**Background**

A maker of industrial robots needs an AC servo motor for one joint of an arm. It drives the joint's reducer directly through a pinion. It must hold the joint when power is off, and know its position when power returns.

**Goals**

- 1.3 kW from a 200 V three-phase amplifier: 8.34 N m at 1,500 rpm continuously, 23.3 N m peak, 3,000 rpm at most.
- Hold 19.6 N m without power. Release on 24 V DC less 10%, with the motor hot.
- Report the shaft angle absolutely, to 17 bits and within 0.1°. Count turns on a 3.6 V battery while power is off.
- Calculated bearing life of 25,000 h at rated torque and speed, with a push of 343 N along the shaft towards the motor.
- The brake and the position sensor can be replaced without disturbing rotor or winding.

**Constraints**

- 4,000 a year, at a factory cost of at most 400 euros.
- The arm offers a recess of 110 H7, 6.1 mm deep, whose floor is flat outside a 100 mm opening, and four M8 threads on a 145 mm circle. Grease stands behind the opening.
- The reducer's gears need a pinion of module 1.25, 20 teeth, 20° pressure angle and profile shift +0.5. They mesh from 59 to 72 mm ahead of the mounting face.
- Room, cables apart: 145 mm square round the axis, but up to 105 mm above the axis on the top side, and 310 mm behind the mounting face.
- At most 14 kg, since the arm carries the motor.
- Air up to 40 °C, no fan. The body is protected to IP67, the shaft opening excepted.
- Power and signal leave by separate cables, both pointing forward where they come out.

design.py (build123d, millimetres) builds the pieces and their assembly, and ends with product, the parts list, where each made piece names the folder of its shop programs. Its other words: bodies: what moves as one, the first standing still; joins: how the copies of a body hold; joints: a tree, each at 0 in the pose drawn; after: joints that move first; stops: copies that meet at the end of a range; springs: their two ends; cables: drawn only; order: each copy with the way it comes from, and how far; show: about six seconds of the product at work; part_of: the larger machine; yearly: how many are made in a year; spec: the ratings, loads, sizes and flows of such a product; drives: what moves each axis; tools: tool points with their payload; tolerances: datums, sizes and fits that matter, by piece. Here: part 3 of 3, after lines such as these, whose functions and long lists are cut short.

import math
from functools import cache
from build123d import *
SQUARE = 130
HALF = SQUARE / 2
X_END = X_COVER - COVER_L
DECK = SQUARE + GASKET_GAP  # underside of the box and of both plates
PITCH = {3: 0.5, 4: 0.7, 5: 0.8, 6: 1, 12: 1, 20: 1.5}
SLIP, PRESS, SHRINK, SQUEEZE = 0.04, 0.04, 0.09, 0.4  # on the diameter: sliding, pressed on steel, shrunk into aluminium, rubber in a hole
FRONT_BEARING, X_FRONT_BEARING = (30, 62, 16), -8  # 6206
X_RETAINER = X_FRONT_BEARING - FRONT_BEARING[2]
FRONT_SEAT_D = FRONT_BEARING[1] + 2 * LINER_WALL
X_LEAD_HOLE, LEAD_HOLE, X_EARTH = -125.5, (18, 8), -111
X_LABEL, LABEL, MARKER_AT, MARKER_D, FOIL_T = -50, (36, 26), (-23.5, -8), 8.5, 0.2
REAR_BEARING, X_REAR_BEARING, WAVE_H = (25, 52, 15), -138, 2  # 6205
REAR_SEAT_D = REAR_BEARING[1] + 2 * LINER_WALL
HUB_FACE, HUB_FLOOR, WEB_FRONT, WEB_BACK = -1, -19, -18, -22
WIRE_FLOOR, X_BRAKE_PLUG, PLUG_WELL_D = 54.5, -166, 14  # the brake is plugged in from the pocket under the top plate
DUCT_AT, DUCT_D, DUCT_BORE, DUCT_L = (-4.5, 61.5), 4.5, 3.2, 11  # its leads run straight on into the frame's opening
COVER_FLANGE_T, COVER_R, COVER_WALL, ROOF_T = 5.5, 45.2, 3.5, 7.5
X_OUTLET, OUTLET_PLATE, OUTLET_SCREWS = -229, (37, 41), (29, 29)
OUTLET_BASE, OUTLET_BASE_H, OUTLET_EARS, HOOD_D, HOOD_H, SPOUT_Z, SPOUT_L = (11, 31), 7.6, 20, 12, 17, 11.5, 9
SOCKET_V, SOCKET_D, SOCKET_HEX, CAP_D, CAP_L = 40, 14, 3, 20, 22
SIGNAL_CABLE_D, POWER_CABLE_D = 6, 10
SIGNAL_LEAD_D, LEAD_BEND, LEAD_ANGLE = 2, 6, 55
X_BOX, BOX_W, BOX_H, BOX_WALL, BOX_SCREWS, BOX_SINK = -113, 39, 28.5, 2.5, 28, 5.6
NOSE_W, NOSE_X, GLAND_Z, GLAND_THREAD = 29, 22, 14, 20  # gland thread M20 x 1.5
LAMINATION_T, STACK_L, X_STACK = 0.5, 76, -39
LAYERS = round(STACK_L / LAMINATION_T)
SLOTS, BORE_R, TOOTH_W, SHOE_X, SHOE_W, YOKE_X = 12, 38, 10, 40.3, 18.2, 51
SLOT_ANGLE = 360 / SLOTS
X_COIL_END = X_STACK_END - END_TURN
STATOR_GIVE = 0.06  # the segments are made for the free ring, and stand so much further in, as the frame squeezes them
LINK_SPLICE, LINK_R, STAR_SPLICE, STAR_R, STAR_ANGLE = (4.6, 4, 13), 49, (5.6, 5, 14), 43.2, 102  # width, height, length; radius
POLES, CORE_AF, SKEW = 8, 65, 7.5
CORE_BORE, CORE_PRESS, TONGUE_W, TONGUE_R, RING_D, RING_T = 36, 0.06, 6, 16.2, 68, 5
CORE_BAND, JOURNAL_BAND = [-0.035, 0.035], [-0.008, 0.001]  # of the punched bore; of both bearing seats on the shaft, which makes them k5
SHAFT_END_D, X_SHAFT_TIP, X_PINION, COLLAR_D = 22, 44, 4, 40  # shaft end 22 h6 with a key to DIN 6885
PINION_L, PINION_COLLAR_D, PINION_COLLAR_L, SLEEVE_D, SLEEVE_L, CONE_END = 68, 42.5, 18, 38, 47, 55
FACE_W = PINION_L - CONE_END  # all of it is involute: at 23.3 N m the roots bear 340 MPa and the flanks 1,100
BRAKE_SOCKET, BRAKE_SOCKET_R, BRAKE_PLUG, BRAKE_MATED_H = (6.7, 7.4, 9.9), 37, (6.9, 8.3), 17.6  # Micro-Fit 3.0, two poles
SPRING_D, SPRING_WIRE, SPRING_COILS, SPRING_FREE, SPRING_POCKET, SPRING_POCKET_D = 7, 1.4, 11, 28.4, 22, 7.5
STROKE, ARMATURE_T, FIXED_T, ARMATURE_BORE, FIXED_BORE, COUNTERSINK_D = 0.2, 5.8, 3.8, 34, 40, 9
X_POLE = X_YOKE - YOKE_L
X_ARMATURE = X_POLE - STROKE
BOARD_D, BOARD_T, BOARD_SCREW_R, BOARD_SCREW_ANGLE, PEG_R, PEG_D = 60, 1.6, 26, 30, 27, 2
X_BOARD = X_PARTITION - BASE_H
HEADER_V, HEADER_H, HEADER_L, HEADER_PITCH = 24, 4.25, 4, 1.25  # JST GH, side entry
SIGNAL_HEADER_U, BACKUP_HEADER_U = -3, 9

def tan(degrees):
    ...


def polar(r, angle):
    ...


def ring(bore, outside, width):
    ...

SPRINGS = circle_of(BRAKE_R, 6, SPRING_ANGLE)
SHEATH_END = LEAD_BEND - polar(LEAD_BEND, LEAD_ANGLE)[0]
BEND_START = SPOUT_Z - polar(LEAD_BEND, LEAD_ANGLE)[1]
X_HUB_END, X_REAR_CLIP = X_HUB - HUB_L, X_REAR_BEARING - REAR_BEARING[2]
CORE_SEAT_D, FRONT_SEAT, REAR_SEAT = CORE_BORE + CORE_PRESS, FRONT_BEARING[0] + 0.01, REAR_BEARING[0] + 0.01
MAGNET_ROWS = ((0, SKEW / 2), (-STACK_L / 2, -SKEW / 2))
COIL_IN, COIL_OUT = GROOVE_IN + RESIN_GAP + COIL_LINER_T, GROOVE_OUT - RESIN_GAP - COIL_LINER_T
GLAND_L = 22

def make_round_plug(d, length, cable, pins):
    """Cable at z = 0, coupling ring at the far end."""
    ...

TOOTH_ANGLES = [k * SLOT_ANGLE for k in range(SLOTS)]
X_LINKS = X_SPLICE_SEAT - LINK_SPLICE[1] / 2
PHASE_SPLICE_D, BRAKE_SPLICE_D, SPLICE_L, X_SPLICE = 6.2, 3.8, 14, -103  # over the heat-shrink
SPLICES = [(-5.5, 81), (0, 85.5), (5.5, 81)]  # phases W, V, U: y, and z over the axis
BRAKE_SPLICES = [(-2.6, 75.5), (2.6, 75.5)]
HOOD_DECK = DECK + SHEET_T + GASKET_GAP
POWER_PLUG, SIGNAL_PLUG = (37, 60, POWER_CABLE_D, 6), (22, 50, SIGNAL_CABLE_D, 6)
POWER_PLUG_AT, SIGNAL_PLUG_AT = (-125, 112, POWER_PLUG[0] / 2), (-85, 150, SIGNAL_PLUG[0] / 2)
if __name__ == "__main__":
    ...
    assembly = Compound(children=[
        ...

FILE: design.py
        Pos(*MARKER_AT, SQUARE + FOIL_T) * ring(2.5, MARKER_D, FOIL_T),  # Marker-1
        Pos(POWER_PLUG_AT) * Rot(0, -90, 0) * make_round_plug(*POWER_PLUG),  # Power plug-1
        Pos(SIGNAL_PLUG_AT) * Rot(-90, 0, 0) * make_round_plug(*SIGNAL_PLUG),  # Signal plug-1
    ])


# ================================================================ product
def copies(name, count, first=1):
    return [f"{name}-{k}" for k in range(first, first + count)]


def made(folder, material, finish):
    return {"folder": folder, "material": material, "finish": finish}


def bought(name, finish, material, grams, **more):
    return {"bought": name, "finish": finish, "material": material, "grams": grams, **more}


def screw(name, finish="blackened steel"):
    return {"bought": name, "finish": finish}


def male(d, length):
    return [{"male": True, "d": d, "pitch": PITCH[d], "from": [0, 0, 0], "to": [0, 0, -length]}]


def bands(*seats):
    """Each seat: its diameter, a place along its axis, and its band on the size as drawn."""
    return {"features": [{"at": [d / 2, 0, z], "size": size} for d, z, size in seats]}


def put(names, way=None, travel=0, **more):
    return {"put": [names] if isinstance(names, str) else names, **({"from": list(way), "travel": travel} if way else {}), **more}


def stacked(names, way, travel):
    return [put(names[0])] + [put(name, way, travel) for name in names[1:]]


def outward(angle):
    return (0, *polar(1, angle))


def spot(x, r, angle):
    y, z = polar(r, angle)
    return x, y, HALF + z


def cable(d, finish, *stations):
    return {"d": d, "finish": finish, "through": [["housing", list(point), list(way)] for point, way in stations]}


FRONT, BACK, UP, DOWN = (1, 0, 0), (-1, 0, 0), (0, 0, 1), (0, 0, -1)
PAINT, ALUMINIUM, CAST, PLATE_STEEL = "#121214 paint", "aluminium", "aluminium A380", "steel DC01"
SEGMENTS = [copies("Stator lamination", LAYERS, k * LAYERS + 1) for k in range(SLOTS)]
ROTOR_PACK = copies("Rotor lamination", LAYERS)


def segment_steps(k):
    sides = [(2 * k + 1, outward(TOOTH_ANGLES[k] + 90)), (2 * k + 2, outward(TOOTH_ANGLES[k] - 90))]
    return stacked(SEGMENTS[k], FRONT, 5) + [put(f"{name}-{n}", way, 25) for name in ("Insulator", "Slot paper") for n, way in sides] + [put(f"Coil-{k + 1}", in_place="wound")]


def splice_end(angle, side, r=LINK_R, length=LINK_SPLICE[2], x=X_LINKS):
    """The end of a splice on the ring that looks anticlockwise (side 1) or clockwise (-1)."""
    (y, z), (dy, dz) = polar(r, angle), polar(side * length / 2, angle + 90)
    return x, y + dy, HALF + z + dz


def coil_end(r, angle, side):
    """A wire leaves its coil aslant through the ring's notch."""
    return spot(X_COIL_END, r, angle - 2.5 * side), (-0.8, *polar(1, angle + 90 * side))


def wire(*stations):
    return cable(1.8, "#c9a35a plastic", *stations)


def coil_start(angle):
    """Into the splice beside the coil."""
    splice = angle + SLOT_ANGLE / 2
    return wire(coil_end(LINK_R, angle, 1), (splice_end(splice, -1), outward(splice + 90)))


def link(angle):
    """From a coil's finish, inside the splices, to the start of the next coil of its phase."""
    splice = angle - 2.5 * SLOT_ANGLE
    spiral = [(spot(X_LINKS, r, angle - back), outward(angle - back - 87)) for r, back in ((42, 10), (44, 35), (45.4, 53))]
    return wire(coil_end(42.6, angle, -1), *spiral, (splice_end(splice, 1, LINK_R - 0.8), outward(splice - 90)))


def star_lead(angle, r, x):
    """From the finish of a phase's last coil to the star."""
    over = [(spot(x, r, a), outward(a - 90)) for a in range(round(angle) - 15, STAR_ANGLE + 20, -20)]
    return wire(coil_end(42.6, angle, -1), *over, (splice_end(STAR_ANGLE, 1, r, STAR_SPLICE[2], x), outward(STAR_ANGLE - 90)))


def phase_lead(coil, side, rise_y, splice, finish):
    """From the splice on a phase's first coil up through the liner; the farthest one passes outside its neighbour."""
    (y, z), angle = splice, TOOTH_ANGLES[coil] + SLOT_ANGLE / 2
    past = [(spot(X_LINKS, 53.2, a), outward(a + 90)) for a in (68, 78)] if angle < 2 * SLOT_ANGLE else []
    return cable(2.4, finish, (splice_end(angle, side, LINK_R + 0.9), outward(angle + 90 * side)), *past, ((X_LINKS, rise_y, HALF + (60 if past else 57)), UP),
                 ((X_LINKS, (rise_y + y) / 2, HALF + z - 9.5), UP), ((X_SPLICE - SPLICE_L, y, HALF + z), FRONT))


def core(d, finish, y, z):
    """From a splice into the sheath of the pigtail."""
    return cable(d, finish, ((X_SPLICE, y, HALF + z), FRONT), ((X_BOX + NOSE_X + 2, 0.4 * y, DECK + GLAND_Z + 0.4 * (HALF + z - DECK - GLAND_Z)), FRONT))


def brake_lead(side):
    """From the plug across the pocket, through the duct and up into the box."""
    (y, z), duct_y, duct_z, mouth = BRAKE_SPLICES[side > 0], DUCT_AT[0] + 0.72 * side, HALF + DUCT_AT[1], X_LEAD_HOLE - LEAD_HOLE[1] / 2
    return cable(1.4, "yellow plastic", ((X_BRAKE_PLUG, 1.5 * side, HALF + BRAKE_SOCKET_R + BRAKE_MATED_H), UP), ((X_BRAKE_PLUG + 7, 1.5 * side, duct_z), FRONT), ((mouth - DUCT_L, duct_y, duct_z), FRONT),
                 ((mouth + 0.8, duct_y, duct_z), FRONT), ((mouth + 5.6, duct_y, duct_z + 4.8), UP), ((X_SPLICE - SPLICE_L, y, HALF + z), (1, 0.3 * (side > 0), 0)))


def service_loop(u, side):
    """From a plug on the board once round its half of the cover: slack enough to lift the cover off and pull the plug."""
    return [((X_LEADS, -u, Z_LEADS), UP), ((X_LEADS - 1.5, side * 7 - u, Z_LEADS + 6.5), (-0.2, side, -0.05)), (spot(X_LOOP, 31, 90 - side * 80), DOWN),
            ((X_LOOP, side * 18, HALF - 12), (0, -side, 0)), ((X_LOOP, side * 4, HALF + 6), UP)]


X_LEADS, X_LOOP, Z_LEADS, Z_SPOUT = X_BOARD - BOARD_T - 2, X_BOARD - 7.5, HALF + HEADER_V + 4.7, HOOD_DECK + SPOUT_Z
PHASES = ((1, 1, 4.6, SPLICES[2], "red plastic"), (2, 1, 1.2, SPLICES[1], "white plastic"), (3, -1, -1.2, SPLICES[0], "blue plastic"))

product = {
    "name": "AC servo motor for a robot joint, 1.3 kW, with brake, absolute encoder and pinion",
    "yearly": 4000,
    "part_of": "robot arm",
    "pieces": {
        "Frame": made("frame", "aluminium 6063-T6", PAINT),
        "Front flange": made("front_flange", CAST, ALUMINIUM),  # its face is bright, its edges are painted black
        "Rear bracket": made("rear_bracket", CAST, PAINT),
        "Brake housing": made("brake_housing", CAST, PAINT),
        "End cover": made("end_cover", CAST, PAINT),
        "Terminal box": made("terminal_box", CAST, PAINT),
        "Top plate": made("top_plate", PLATE_STEEL, PAINT),
        "Outlet plate": made("outlet_plate", PLATE_STEEL, PAINT),
        "Signal outlet": made("signal_outlet", "PA6", "black plastic"),
        "Socket cap": made("socket_cap", "rubber NBR", "#4a4f4d rubber"),
        "Cover gasket": made("cover_gasket", "rubber NBR", "black rubber"),
        "Box gasket": made("box_gasket", "rubber NBR", "black rubber"),
        "Top gasket": made("top_gasket", "rubber NBR", "black rubber"),
        "Outlet gasket": made("outlet_gasket", "rubber NBR", "black rubber"),
        "Hood gasket": made("hood_gasket", "rubber NBR", "black rubber"),
        "Stator lamination": made("stator_lamination", "electrical steel M400-50A", "steel"),
        "Insulator": made("insulator", "PBT-GF30 V0", "#e8e2cf plastic"),
        "Connection ring": made("connection_ring", "PBT-GF30 V0", "#e8e2cf plastic"),
        "Shaft": made("shaft", "steel C45", "steel"),
        "Rotor lamination": made("rotor_lamination", "electrical steel M400-50A", "steel"),
        "Balance ring": made("balance_ring", "brass C360", "brass"),
        "Front liner": made("front_liner", "steel C45", "steel"),
        "Rear liner": made("rear_liner", "steel C45", "steel"),
        "Bearing retainer": made("bearing_retainer", "mild steel S235", "zinc steel"),
        "Pinion": made("pinion", "case-hardening steel 16MnCr5", "blackened steel"),
        "Brake yoke": made("brake_yoke", "mild steel S235", "zinc steel"),
        "Brake spring": made("brake_spring", "spring steel", "steel"),
        "Brake spacer": made("brake_spacer", "free-cutting steel 11SMnPb30", "zinc steel"),

        "Brake armature": made("brake_armature", "mild steel S235", "blackened steel"),
        "Brake plate": made("brake_plate", "mild steel S235", "blackened steel"),
        "Brake hub": made("brake_hub", "steel C45", "steel"),
        "Friction disc": made("friction_disc", "mild steel S235", "blackened steel"),
        "Encoder base": made("encoder_base", "PPS-GF40", "black plastic"),
        "Encoder hub": made("encoder_hub", "aluminium 6061-T6", ALUMINIUM),
        "Encoder board": made("encoder_board", "FR4", "green"),
        "Coil": bought("enamelled copper wire 1.4 mm, class F, 21 turns", "copper", "copper", 61),
        "Slot paper": bought("aramid slot paper 0.2 mm, class H, cut and creased", "#efe6c8 plastic", "aramid paper", 0.3),
        "Brake coil": bought("self-bonding enamelled copper wire 0.375 mm, 950 turns, 28.8 ohm, 24 V 20 W", "copper", "copper", 182),
        "Coil liner": bought("aramid paper and glass tape 0.3 mm, class F", "#efe6c8 plastic", "aramid paper", 3),
        "Brake lining": bought("asbestos-free friction lining for holding brakes 74 x 62 x 1, static friction 0.45 or more", "#5b4632 plastic", "friction lining", 2.5),
        "Potting": bought("epoxy potting resin, class F", "black plastic", "epoxy", 6),
        "Outlet potting": bought("polyurethane potting resin", "black plastic", "polyurethane", 0.8),
        "Magnet": bought("sintered NdFeB loaf magnet N38SH 38 x 24 x 4.6", "nickel", "NdFeB", 25),
        "Rotor wrap": bought("resin-bonded glass banding tape 0.3 mm", "#c8b878 plastic", "glass tape", 16),
        "Front inner ring": bought("ball bearing 6206-2RS 30 x 62 x 16", "steel", "bearing steel 100Cr6", 62),
        "Front outer ring": bought("ball bearing 6206-2RS 30 x 62 x 16", "steel", "bearing steel 100Cr6", 138),
        "Rear inner ring": bought("ball bearing 6205-2RS 25 x 52 x 15", "steel", "bearing steel 100Cr6", 41),
        "Rear outer ring": bought("ball bearing 6205-2RS 25 x 52 x 15", "steel", "bearing steel 100Cr6", 87),
        "Wave spring": bought("wave spring washer 44 x 51 x 0.5 for a 52 mm bearing, 150 N at a height of 2", "steel", "spring steel", 2, flexible=True),
        "Front circlip": bought("circlip DIN 471 30 x 1.5", "blackened steel", "spring steel", 3.3, flexible=True),
        "Rear circlip": bought("circlip DIN 471 25 x 1.2", "blackened steel", "spring steel", 1.9, flexible=True),
        "Hub circlip": bought("circlip DIN 471 17 x 1", "blackened steel", "spring steel", 0.8, flexible=True),
        "Pinion key": bought("parallel key DIN 6885 A 6 x 6 x 25", "steel", "steel C45", 6.7),
        "Hub key": bought("parallel key DIN 6885 A 5 x 5 x 22", "steel", "steel C45", 4.1),
        "Shaft seal": bought("radial shaft seal 28 x 47 x 7 FKM", "#5a3826 rubber", "rubber FKM", 14),
        "Dust seal": bought("radial shaft seal 15 x 26 x 7 FKM", "#5a3826 rubber", "rubber FKM", 4),  # its lip is greased as it goes in
        "Pilot O-ring": {"bought": "ORING 102x2"},
        "Flange O-ring": {"bought": "ORING 113x2"},
        "Bracket O-ring": {"bought": "ORING 111x2"},
        "Housing O-ring": {"bought": "ORING 97x1.5"},  # stretched by 0.5 in its groove
        "Dowel": {"bought": "ISO2338 3x10"},
        "Stator pin": {"bought": "ISO2338 4x8"},
        # Screws in metal that have no safety washer go in with thread-locking adhesive.
        "Front bolt": screw("ISO4762 M6x20"),
        "Rear bolt": screw("ISO4762 M6x40"),
        "Pinion screw": screw("ISO4762 M6x35"),
        "Lock washer": bought("serrated safety washer 6.4 x 10 x 1.2", "blackened steel", "spring steel", 0.4),
        "Earth washer": bought("serrated safety washer 4.3 x 7 x 0.9", "zinc steel", "spring steel", 0.15),
        **dict.fromkeys(("Retainer seal", "Box seal"), bought("bonded sealing washer 4.5 x 7 x 1, steel with a nitrile lip", "zinc steel", "steel", 0.15)),
        "Retainer screw": screw("ISO4762 M4x25"),
        "Housing screw": screw("ISO4762 M4x20"),
        "Cover screw": screw("ISO4762 M4x12"),
        "Yoke screw": screw("ISO4762 M4x30"),
        "Brake screw": screw("ISO10642 M4x30"),
        "Box screw": screw("ISO4762 M4x30"),
        "Encoder screw": screw("ISO4026 M4x6"),
        "Plate screw": screw("ISO7045 M3x6", "nickel"),
        "Outlet screw": screw("ISO7045 M3x14"),
        "Base screw": screw("ISO7045 M3x8", "zinc steel"),
        "Board screw": screw("TAPPING 2.9x9.5", "zinc steel"),
        "Earth screw": screw("ISO7045 M4x8", "zinc steel"),
        "Earth lug": bought("crimp ring terminal M4, 2.5 mm2, for the earth wire", "tin", "copper", 0.7),
        "Coil splice": bought("open-barrel magnet-wire crimp splice, 6 long, in 13 mm of heat-shrink, 600 V 30 A", "black plastic", "copper", 0.5),
        "Star joint": bought("open-barrel magnet-wire crimp splice for three wires, 7 long, in 14 mm of heat-shrink, 600 V 40 A", "yellow plastic", "copper", 0.9),
        "Phase splice": bought("parallel crimp splice 4 mm2, 5.4 x 8.5, in 14 mm of heat-shrink, 600 V 30 A", "blue plastic", "copper", 1.1),
        "Brake splice": bought("parallel crimp splice 1.5 mm2, 3.2 x 8, in 14 mm of heat-shrink, 300 V 9 A", "red plastic", "copper", 0.4),
        "Gland": bought("cable gland M20 x 1.5, nickel-plated brass, with O-ring and cord grip, IP68, for 8 to 13 mm", "chrome", "brass", 42, threads=male(GLAND_THREAD, 6)),
        "Cable ferrule": bought("crimp ferrule 7.2 x 4 for a 6 mm sheath, as a cord grip", "brass", "brass", 0.4),
        "Lead bush": bought("slit cable bush, 11 mm hole", "black rubber", "rubber NBR", 0.9),
        "Duct sleeve": bought("silicone sleeving 3.2 x 4.9, 11 long", "black rubber", "silicone", 0.1),
        "Lead liner": bought("oval cable bush, 18 x 8 hole", "black rubber", "silicone", 0.4),
        "Count magnet": bought("disc magnet 10 x 2.5, NdFeB N35SH, magnetised across", "nickel", "NdFeB", 1.5),
        "Brake socket": bought("Micro-Fit 3.0 2-pole connector pair, 250 V 5 A", "black plastic", "LCP", 0.6),
        "Brake plug": bought("Micro-Fit 3.0 2-pole connector pair, 250 V 5 A", "black plastic", "PBT", 0.5),
        "Signal header": bought("JST GH 6-pole connector pair, 50 V 1 A", "white plastic", "PA9T", 0.3),
        "Signal lead plug": bought("JST GH 6-pole connector pair, 50 V 1 A", "white plastic", "PBT", 0.2),
        "Backup header": bought("JST GH 2-pole connector pair, 50 V 1 A", "white plastic", "PA9T", 0.2),
        "Backup lead plug": bought("JST GH 2-pole connector pair, 50 V 1 A", "white plastic", "PBT", 0.1),
        "Backup socket": bought("panel socket M12 x 1 with O-ring, 2-pole, IP67, 30 V 2 A", "black plastic", "brass", 12, threads=male(12, 6)),
        "Power plug": bought("round plug, shell 20, 6-pole, 250 V, 23 A rated and 41 A peak", "#3d4436 paint", "aluminium", 85),
        "Signal plug": bought("round plug, shell 10, 6-pole, 30 V 3 A", "#3d4436 paint", "aluminium", 28),
        "Rating plate": bought("self-adhesive foil label 36 x 26", "#d5dbd8 paint", "aluminium foil", 0.4),
        "Marker": bought("self-adhesive ring label 8.5", "white plastic", "PET film", 0.02),
    },
    "bodies": {
        "housing": ["Frame-1"],
        "rotor": ["Shaft-1", *ROTOR_PACK, *copies("Magnet", 2 * POLES), "Rotor wrap-1", *copies("Balance ring", 2), "Front inner ring-1", "Front circlip-1", "Rear inner ring-1", "Rear circlip-1",
                  "Pinion key-1", "Pinion-1", "Lock washer-1", "Pinion screw-1", "Hub key-1", "Brake hub-1", "Hub circlip-1", "Encoder hub-1", "Count magnet-1", "Encoder screw-1",
                  "Friction disc-1", *copies("Brake lining", 2)],  # the disc also floats along its spline, by the brake's stroke
        "armature": ["Brake armature-1"],
    },
    "joins": [
        *[[a, b, "glue"] for pack in (*SEGMENTS, ROTOR_PACK) for a, b in zip(pack, pack[1:])],  # bonding varnish on the sheet
        [SEGMENTS[0][0], "Frame-1", "press"],
        *[[f"Insulator-{2 * k + 1}", f"Insulator-{2 * k + 2}", "snap"] for k in range(SLOTS)],
        *[[f"Insulator-{k + 1}", SEGMENTS[k // 2][0], "glue"] for k in range(2 * SLOTS)],  # impregnating varnish, here and in all that follows on the stator
        *[[f"Coil-{k + 1}", f"Insulator-{2 * k + 1}", "glue"] for k in range(SLOTS)],
        *[[f"Slot paper-{k + 1}", f"Coil-{k // 2 + 1}", "glue"] for k in range(2 * SLOTS)],
        *[["Connection ring-1", name, "glue"] for name in (*copies("Insulator", 2 * SLOTS), *copies("Coil splice", SLOTS), "Star joint-1")],
        *[[sheet, "Shaft-1", "press"] for sheet in ROTOR_PACK],
        *[[f"Magnet-{k + 1}", ROTOR_PACK[0 if k < POLES else -1], "glue"] for k in range(2 * POLES)],
        ["Rotor wrap-1", "Magnet-1", "glue"],
        *[[name, "Shaft-1", "press"] for name in (*copies("Balance ring", 2), "Front inner ring-1", "Rear inner ring-1", "Brake hub-1")],
        ["Front liner-1", "Front flange-1", "press"], ["Rear liner-1", "Rear bracket-1", "press"],
        ["Pilot O-ring-1", "Front flange-1", "press"],  # stretched onto the inner wall of its groove
        ["Shaft seal-1", "Front flange-1", "press"], ["Dust seal-1", "Brake housing-1", "press"],
        *[[name, "Frame-1", "press"] for name in (*copies("Dowel", 2), "Stator pin-1")],
        ["Coil liner-1", "Brake yoke-1", "glue"], ["Brake coil-1", "Coil liner-1", "glue"], ["Potting-1", "Brake yoke-1", "glue"], ["Brake socket-1", "Potting-1", "glue"],
        *[[name, "Friction disc-1", "glue"] for name in copies("Brake lining", 2)],  # bonded hot, then ground to thickness
        ["Count magnet-1", "Encoder hub-1", "glue"],
        ["Signal header-1", "Encoder board-1", "solder"], ["Backup header-1", "Encoder board-1", "solder"],
        ["Socket cap-1", "Backup socket-1", "press"],
        ["Lead bush-1", "End cover-1", "press"], ["Duct sleeve-1", "Rear bracket-1", "press"],
        ["Outlet potting-1", "Signal outlet-1", "glue"], ["Cable ferrule-1", "Outlet potting-1", "glue"], ["Lead liner-1", "Frame-1", "glue"],
        ["Rating plate-1", "Frame-1", "glue"], ["Marker-1", "Frame-1", "glue"],
    ],
    "joints": [
        {"name": "brake", "type": "slide", "on": "housing", "moves": "armature", "at": [X_ARMATURE, 0, HALF], "axis": FRONT, "range": [0, STROKE]},
        {"name": "shaft", "type": "hinge", "on": "housing", "moves": "rotor", "at": [0, 0, HALF], "axis": FRONT, "after": {"brake": STROKE}},
    ],
    "stops": [{"joint": "brake", "at": 0, "between": ["Brake armature-1", "Brake lining-1"]}, {"joint": "brake", "at": STROKE, "between": ["Brake armature-1", "Brake yoke-1"]}],
    "springs": [{"copy": f"Brake spring-{k + 1}", "from": ["housing", [X_POLE + SPRING_POCKET, u, HALF + v]], "to": ["armature", [X_ARMATURE, u, HALF + v]]} for k, (u, v) in enumerate(SPRINGS)],
    "drives": [
        {"joint": "shaft", "by": ["Coil-1", "Magnet-1"], "rated": 8.34, "peak": 23.3, "speed": 18000, "brake": True},  # 0.82 N m/A at 10.2 and 28.5 A; 3,000 rpm
    ],
    "tools": [{"on": "Pinion-1", "at": [X_PINION + PINION_L, 0, HALF], "payload_kg": 0}],  # the pinion carries no weight, but torque and the tooth forces under "loads"
    # Breaker, amplifier with overload trip, brake relay with fuse and varistor, and stop circuit stand in the robot's cabinet; at a stop they take torque and brake current away.
    # Motor: 200 V three-phase, 10.2 A rated and 28.5 A peak, from the amplifier by power plug, pigtail, three splices and leads to the connection ring: four coils a phase, in star.
    # Brake: 24 V DC, 0.83 A, from the cabinet's brake relay by two cores of the pigtail, two splices, the duct and the plug under the top plate.
    # Earth: one core of the pigtail, to its own screw on a bare spot of the frame; the castings are bolted to it on bare faces.
    # Encoder: 5 V, 0.1 A, and 3.6 V from the robot's battery, with one RS-485 pair, by signal plug, cable and outlet to header J1; the backup socket feeds J2.
    "cables": [
        cable(POWER_CABLE_D, "black rubber", ((X_BOX + NOSE_X + 2, 0, DECK + GLAND_Z), FRONT), ((X_BOX + NOSE_X + GLAND_L, 0, DECK + GLAND_Z), FRONT), ((-43, 8, 153), (0.69, 0.64, 0.35)), ((-31, 45, 153), (-0.08, 0.87, -0.49)),
              ((-46, 79, 108), (-0.36, 0.42, -0.83)), ((-64, 101, 47), (-0.3, 0.34, -0.89)), (POWER_PLUG_AT, BACK)),
        cable(SIGNAL_CABLE_D, "black rubber", ((X_OUTLET + SHEATH_END, 0, Z_SPOUT), FRONT), ((X_OUTLET + SPOUT_L, 0, Z_SPOUT), FRONT), ((-197, 2, 141), (0.96, 0.19, -0.19)), ((-158, 18, 138), (0.9, 0.45, 0)),
              ((-136, 56, 126), (0.25, 0.75, -0.6)), ((-118, 80, 70), (0.35, 0.25, -0.9)), ((-92, 112, 24), (0.4, 0.75, -0.5)), (SIGNAL_PLUG_AT, (0, 1, 0))),
        cable(SIGNAL_LEAD_D, "grey plastic", *service_loop(SIGNAL_HEADER_U, 1), ((X_LOOP, 4, Z_LEADS + 6), UP), ((X_OUTLET, 0, SQUARE - ROOF_T - 1.5), UP), ((X_OUTLET, 0, HOOD_DECK + BEND_START), UP),
              ((X_OUTLET + SHEATH_END, 0, Z_SPOUT), (tan(LEAD_ANGLE), 0, 1))),
        cable(2, "red plastic", *service_loop(BACKUP_HEADER_U, -1), ((X_LOOP, 0, HALF + SOCKET_V - 6.4), UP), ((X_END + 6, 0, HALF + SOCKET_V), BACK)),
        cable(4, "black rubber", ((X_END, 0, 120.5), BACK), ((X_END - 17, 0, 117.5), (-1, 0, -0.5)), ((X_END - 27, 0, 105), (-0.3, 0, -1))),  # no lead, but the cap's rubber tether
        *[coil_start(a) for a in TOOTH_ANGLES],
        *[link(a) for a in TOOTH_ANGLES[:4] + TOOTH_ANGLES[7:]],
        *[star_lead(a, STAR_R + out, X_LINKS - back) for a, (out, back) in zip(TOOTH_ANGLES[4:7], ((-0.4, -0.7), (-1, 1.6), (1, 1.6)))],
        *[phase_lead(*phase) for phase in PHASES],
        *[core(2.4, finish, *splice) for *_, splice, finish in PHASES],
        *[cable(0.6, "copper", ((X_BRAKE_PLUG, y, HALF + COIL_OUT - 0.1), UP), ((X_BRAKE_PLUG, y, HALF + BRAKE_SOCKET_R), UP)) for y in (-0.8, 0.8)],
        brake_lead(-1), brake_lead(1),
        *[core(1.4, "yellow plastic", *splice) for splice in BRAKE_SPLICES],
        cable(2.4, "green plastic", ((X_EARTH + 6.6, 0, SQUARE + 3.5), UP), ((X_BOX + NOSE_X - 5.5, 0, SQUARE + 11.4), FRONT), ((X_BOX + NOSE_X + 2, 0, SQUARE + 11.4), FRONT)),
    ],
    "order": [
        *[{"group": f"segment {k + 1}", "steps": segment_steps(k)} for k in range(SLOTS)],
        {"group": "stator", "steps": [
            put("@segment 1"), *[put(f"@segment {k + 1}", path=[[0, *polar(STATOR_GIVE, TOOTH_ANGLES[k])], [95, 0, 0]]) for k in range(1, SLOTS)],  # slid along their dovetails into the free ring
            put("Connection ring-1", BACK, 15), put([*copies("Coil splice", SLOTS), "Star joint-1"], BACK, 15)]},
        {"group": "frame", "steps": [put("Frame-1"), put("Stator pin-1", UP, 15)]},
        {"group": "flange", "steps": [put("Front flange-1"), put("Front liner-1", BACK, 25), put("Flange O-ring-1", BACK, 15)]},
        {"group": "front pack", "steps": stacked(ROTOR_PACK[:LAYERS // 2], BACK, 5)},
        {"group": "rear pack", "steps": stacked(ROTOR_PACK[LAYERS // 2:], BACK, 5)},
        {"group": "rotor", "steps": [
            put("Shaft-1"), put("Balance ring-1", BACK, 195), put("@front pack", BACK, 190), put("@rear pack", BACK, 150), put("Balance ring-2", BACK, 115),
            *[put(f"Magnet-{k + 1}", outward(MAGNET_ROWS[k // POLES][1] + k * 360 / POLES), 15) for k in range(2 * POLES)], put("Rotor wrap-1", in_place="wound"),
            put(["Rear inner ring-1", "Rear outer ring-1"], BACK, 90), put("Rear circlip-1", BACK, 75), put("Hub key-1", UP, 10), put("Brake hub-1", BACK, 50), put("Hub circlip-1", BACK, 30),
            put("Bearing retainer-1", FRONT, 80), put(["Front inner ring-1", "Front outer ring-1"], FRONT, 75), put("Front circlip-1", FRONT, 60),
            put("@flange", FRONT, 75), put(copies("Retainer seal", 3), FRONT, 15), put(copies("Retainer screw", 3), FRONT, 35)]},
        {"group": "bracket", "steps": [put("Rear bracket-1"), put("Rear liner-1", FRONT, 30), put("Bracket O-ring-1", FRONT, 15), put("Wave spring-1", FRONT, 35)]},
        {"group": "disc", "steps": [put("Friction disc-1"), put("Brake lining-1", FRONT, 5), put("Brake lining-2", BACK, 5)]},
        # The brake is built face up on the bench, with a mandrel in its disc, and is held open by its coil while it goes onto the hub.
        {"group": "brake", "steps": [
            put("Brake yoke-1"), put("Coil liner-1", BACK, 25), put("Brake coil-1", BACK, 25), put("Brake socket-1", BACK, 25), put("Potting-1", in_place="poured"),
            put(copies("Brake spring", 6), BACK, 25), put(copies("Brake spacer", 3), BACK, 15), put("Brake armature-1", BACK, 15), put("@disc", BACK, 10), put("Brake plate-1", BACK, 10),
            put(copies("Brake screw", 3), BACK, 35)]},
        {"group": "partition", "steps": [put("Brake housing-1"), put("Dust seal-1", BACK, 15), put("Housing O-ring-1", FRONT, 10)]},
        {"group": "magnet hub", "steps": [put("Encoder hub-1"), put("Count magnet-1", BACK, 10)]},
        {"group": "board", "steps": [put("Encoder board-1"), put(["Signal header-1", "Backup header-1"], BACK, 10)]},
        # The cable is threaded through the spout, gets its ferrule and its lead's plug, and is drawn back and potted; the plug then passes gaskets, plate and roof.
        {"group": "outlet", "steps": [put("Signal outlet-1"), put("Cable ferrule-1", DOWN, 20), put("Outlet potting-1", in_place="poured")]},
        {"group": "cover", "steps": [
            put("End cover-1"), put("Backup socket-1", BACK, 15), put("Outlet gasket-1", UP, 10), put("Outlet plate-1", UP, 10), put(copies("Plate screw", 4, 5), UP, 10),
            put("Hood gasket-1", UP, 10), put("@outlet", UP, 10), put(copies("Outlet screw", 2), UP, 30), put("Lead bush-1", DOWN, 15)]},
        {"group": "box", "steps": [put("Terminal box-1"), put("Gland-1", FRONT, 15)]},
        put("@stator"), put("@frame", BACK, 125), put("Lead liner-1", UP, 15), put("Dowel-1", FRONT, 15), put("Dowel-2", BACK, 15),
        put("@rotor", FRONT, 215), put(copies("Front bolt", 4), FRONT, 35),
        put("@bracket", BACK, 95), put(copies("Rear bolt", 4), BACK, 60), put("Duct sleeve-1", path=[[-DUCT_L - 1, 0, 0], [0, 0, 15]]),
        put("@brake", BACK, 75), put(copies("Yoke screw", 3), BACK, 55), put("Brake plug-1", UP, 30),
        put("@partition", BACK, 55), put(copies("Housing screw", 4), BACK, 45),
        put("@magnet hub", BACK, 20), put("Encoder screw-1", UP, 10), put("Encoder base-1", BACK, 25), put(copies("Base screw", 2), BACK, 30),
        put("@board", BACK, 10), put(copies("Board screw", 3), BACK, 15), put(["Signal lead plug-1", "Backup lead plug-1"], UP, 10),
        put("Cover gasket-1", BACK, 30), put("@cover", BACK, 35), put(copies("Cover screw", 4), BACK, 55), put("Socket cap-1", BACK, 20),
        put(["Top gasket-1", "Box gasket-1"], UP, 10), put("Top plate-1", UP, 10), put(copies("Plate screw", 4), UP, 10),
        put("Earth lug-1", UP, 10), put("Earth washer-1", UP, 10), put("Earth screw-1", UP, 15), put(copies("Brake splice", 2), UP, 15), put(copies("Phase splice", 3), UP, 15),
        put("@box", UP, 35), put(copies("Box seal", 4), UP, 10), put(copies("Box screw", 4), UP, 40), put(["Rating plate-1", "Marker-1"], UP, 10), put(["Power plug-1", "Signal plug-1"], UP, 50),
        put("Shaft seal-1", FRONT, 55), put("Pinion key-1", UP, 10), put("Pinion-1", FRONT, 45), put("Lock washer-1", FRONT, 15), put("Pinion screw-1", FRONT, 45), put("Pilot O-ring-1", FRONT, 75),
    ],
    # The press fits of liners, rotor and bearings grip at both ends of these bands, in the hot motor too.
    "tolerances": {
        "Front flange": bands((FRONT_SEAT_D, X_RETAINER + FRONT_BEARING[2] / 2, "H6")),
        "Front liner": bands((FRONT_SEAT_D + SHRINK, -FRONT_BEARING[2] / 2, "js6")),
        "Rear bracket": bands((REAR_SEAT_D, (HUB_FACE + HUB_FLOOR) / 2, "H6")),
        "Rear liner": bands((REAR_SEAT_D + SHRINK, -REAR_BEARING[2] / 2, "js6")),
        "Balance ring": bands((CORE_BORE, -RING_T / 2, "JS6")),
        "Rotor lamination": bands((CORE_BORE, LAMINATION_T / 2, CORE_BAND)),
        "Shaft": bands((FRONT_SEAT, X_RETAINER + FRONT_BEARING[2] / 2, JOURNAL_BAND), (REAR_SEAT, X_REAR_CLIP + REAR_BEARING[2] / 2, JOURNAL_BAND)),
    },
    "show": [
        {"move": {"brake": STROKE}, "seconds": 0.4},
        {"move": {"shaft": 720}, "seconds": 2.2},
        {"move": {"shaft": -360}, "seconds": 2.2},
        {"move": {"shaft": 0}, "seconds": 1},
        {"move": {"brake": 0}, "seconds": 0.4},
    ],
    "spec": {
        "grams": 11500, "volts": 200, "watts": 1300, "ip": 67,
        "mates": [["Front flange-1", "PCD 145"]],
        "work": [{"drive": "brake", "by": "motor", "out": "brake", "travel": STROKE, "rated": 1320}],  # no motor, but the brake's magnet, hot and at 21.6 V: 500 ampere-turns
        # The tooth force at peak torque, 23.3 N m / 12.5 mm / cos 20, acts in the middle of the face.
        "loads": [{"on": "Pinion-1", "newtons": 1984, "way": DOWN, "at": [X_PINION + CONE_END + FACE_W / 2, 0, HALF]}, {"on": "Pinion-1", "newtons": 343, "way": BACK, "at": [X_PINION + PINION_L, 0, HALF]},
                  {"joint": "shaft", "newton_metres": 23.3}],
    },
}
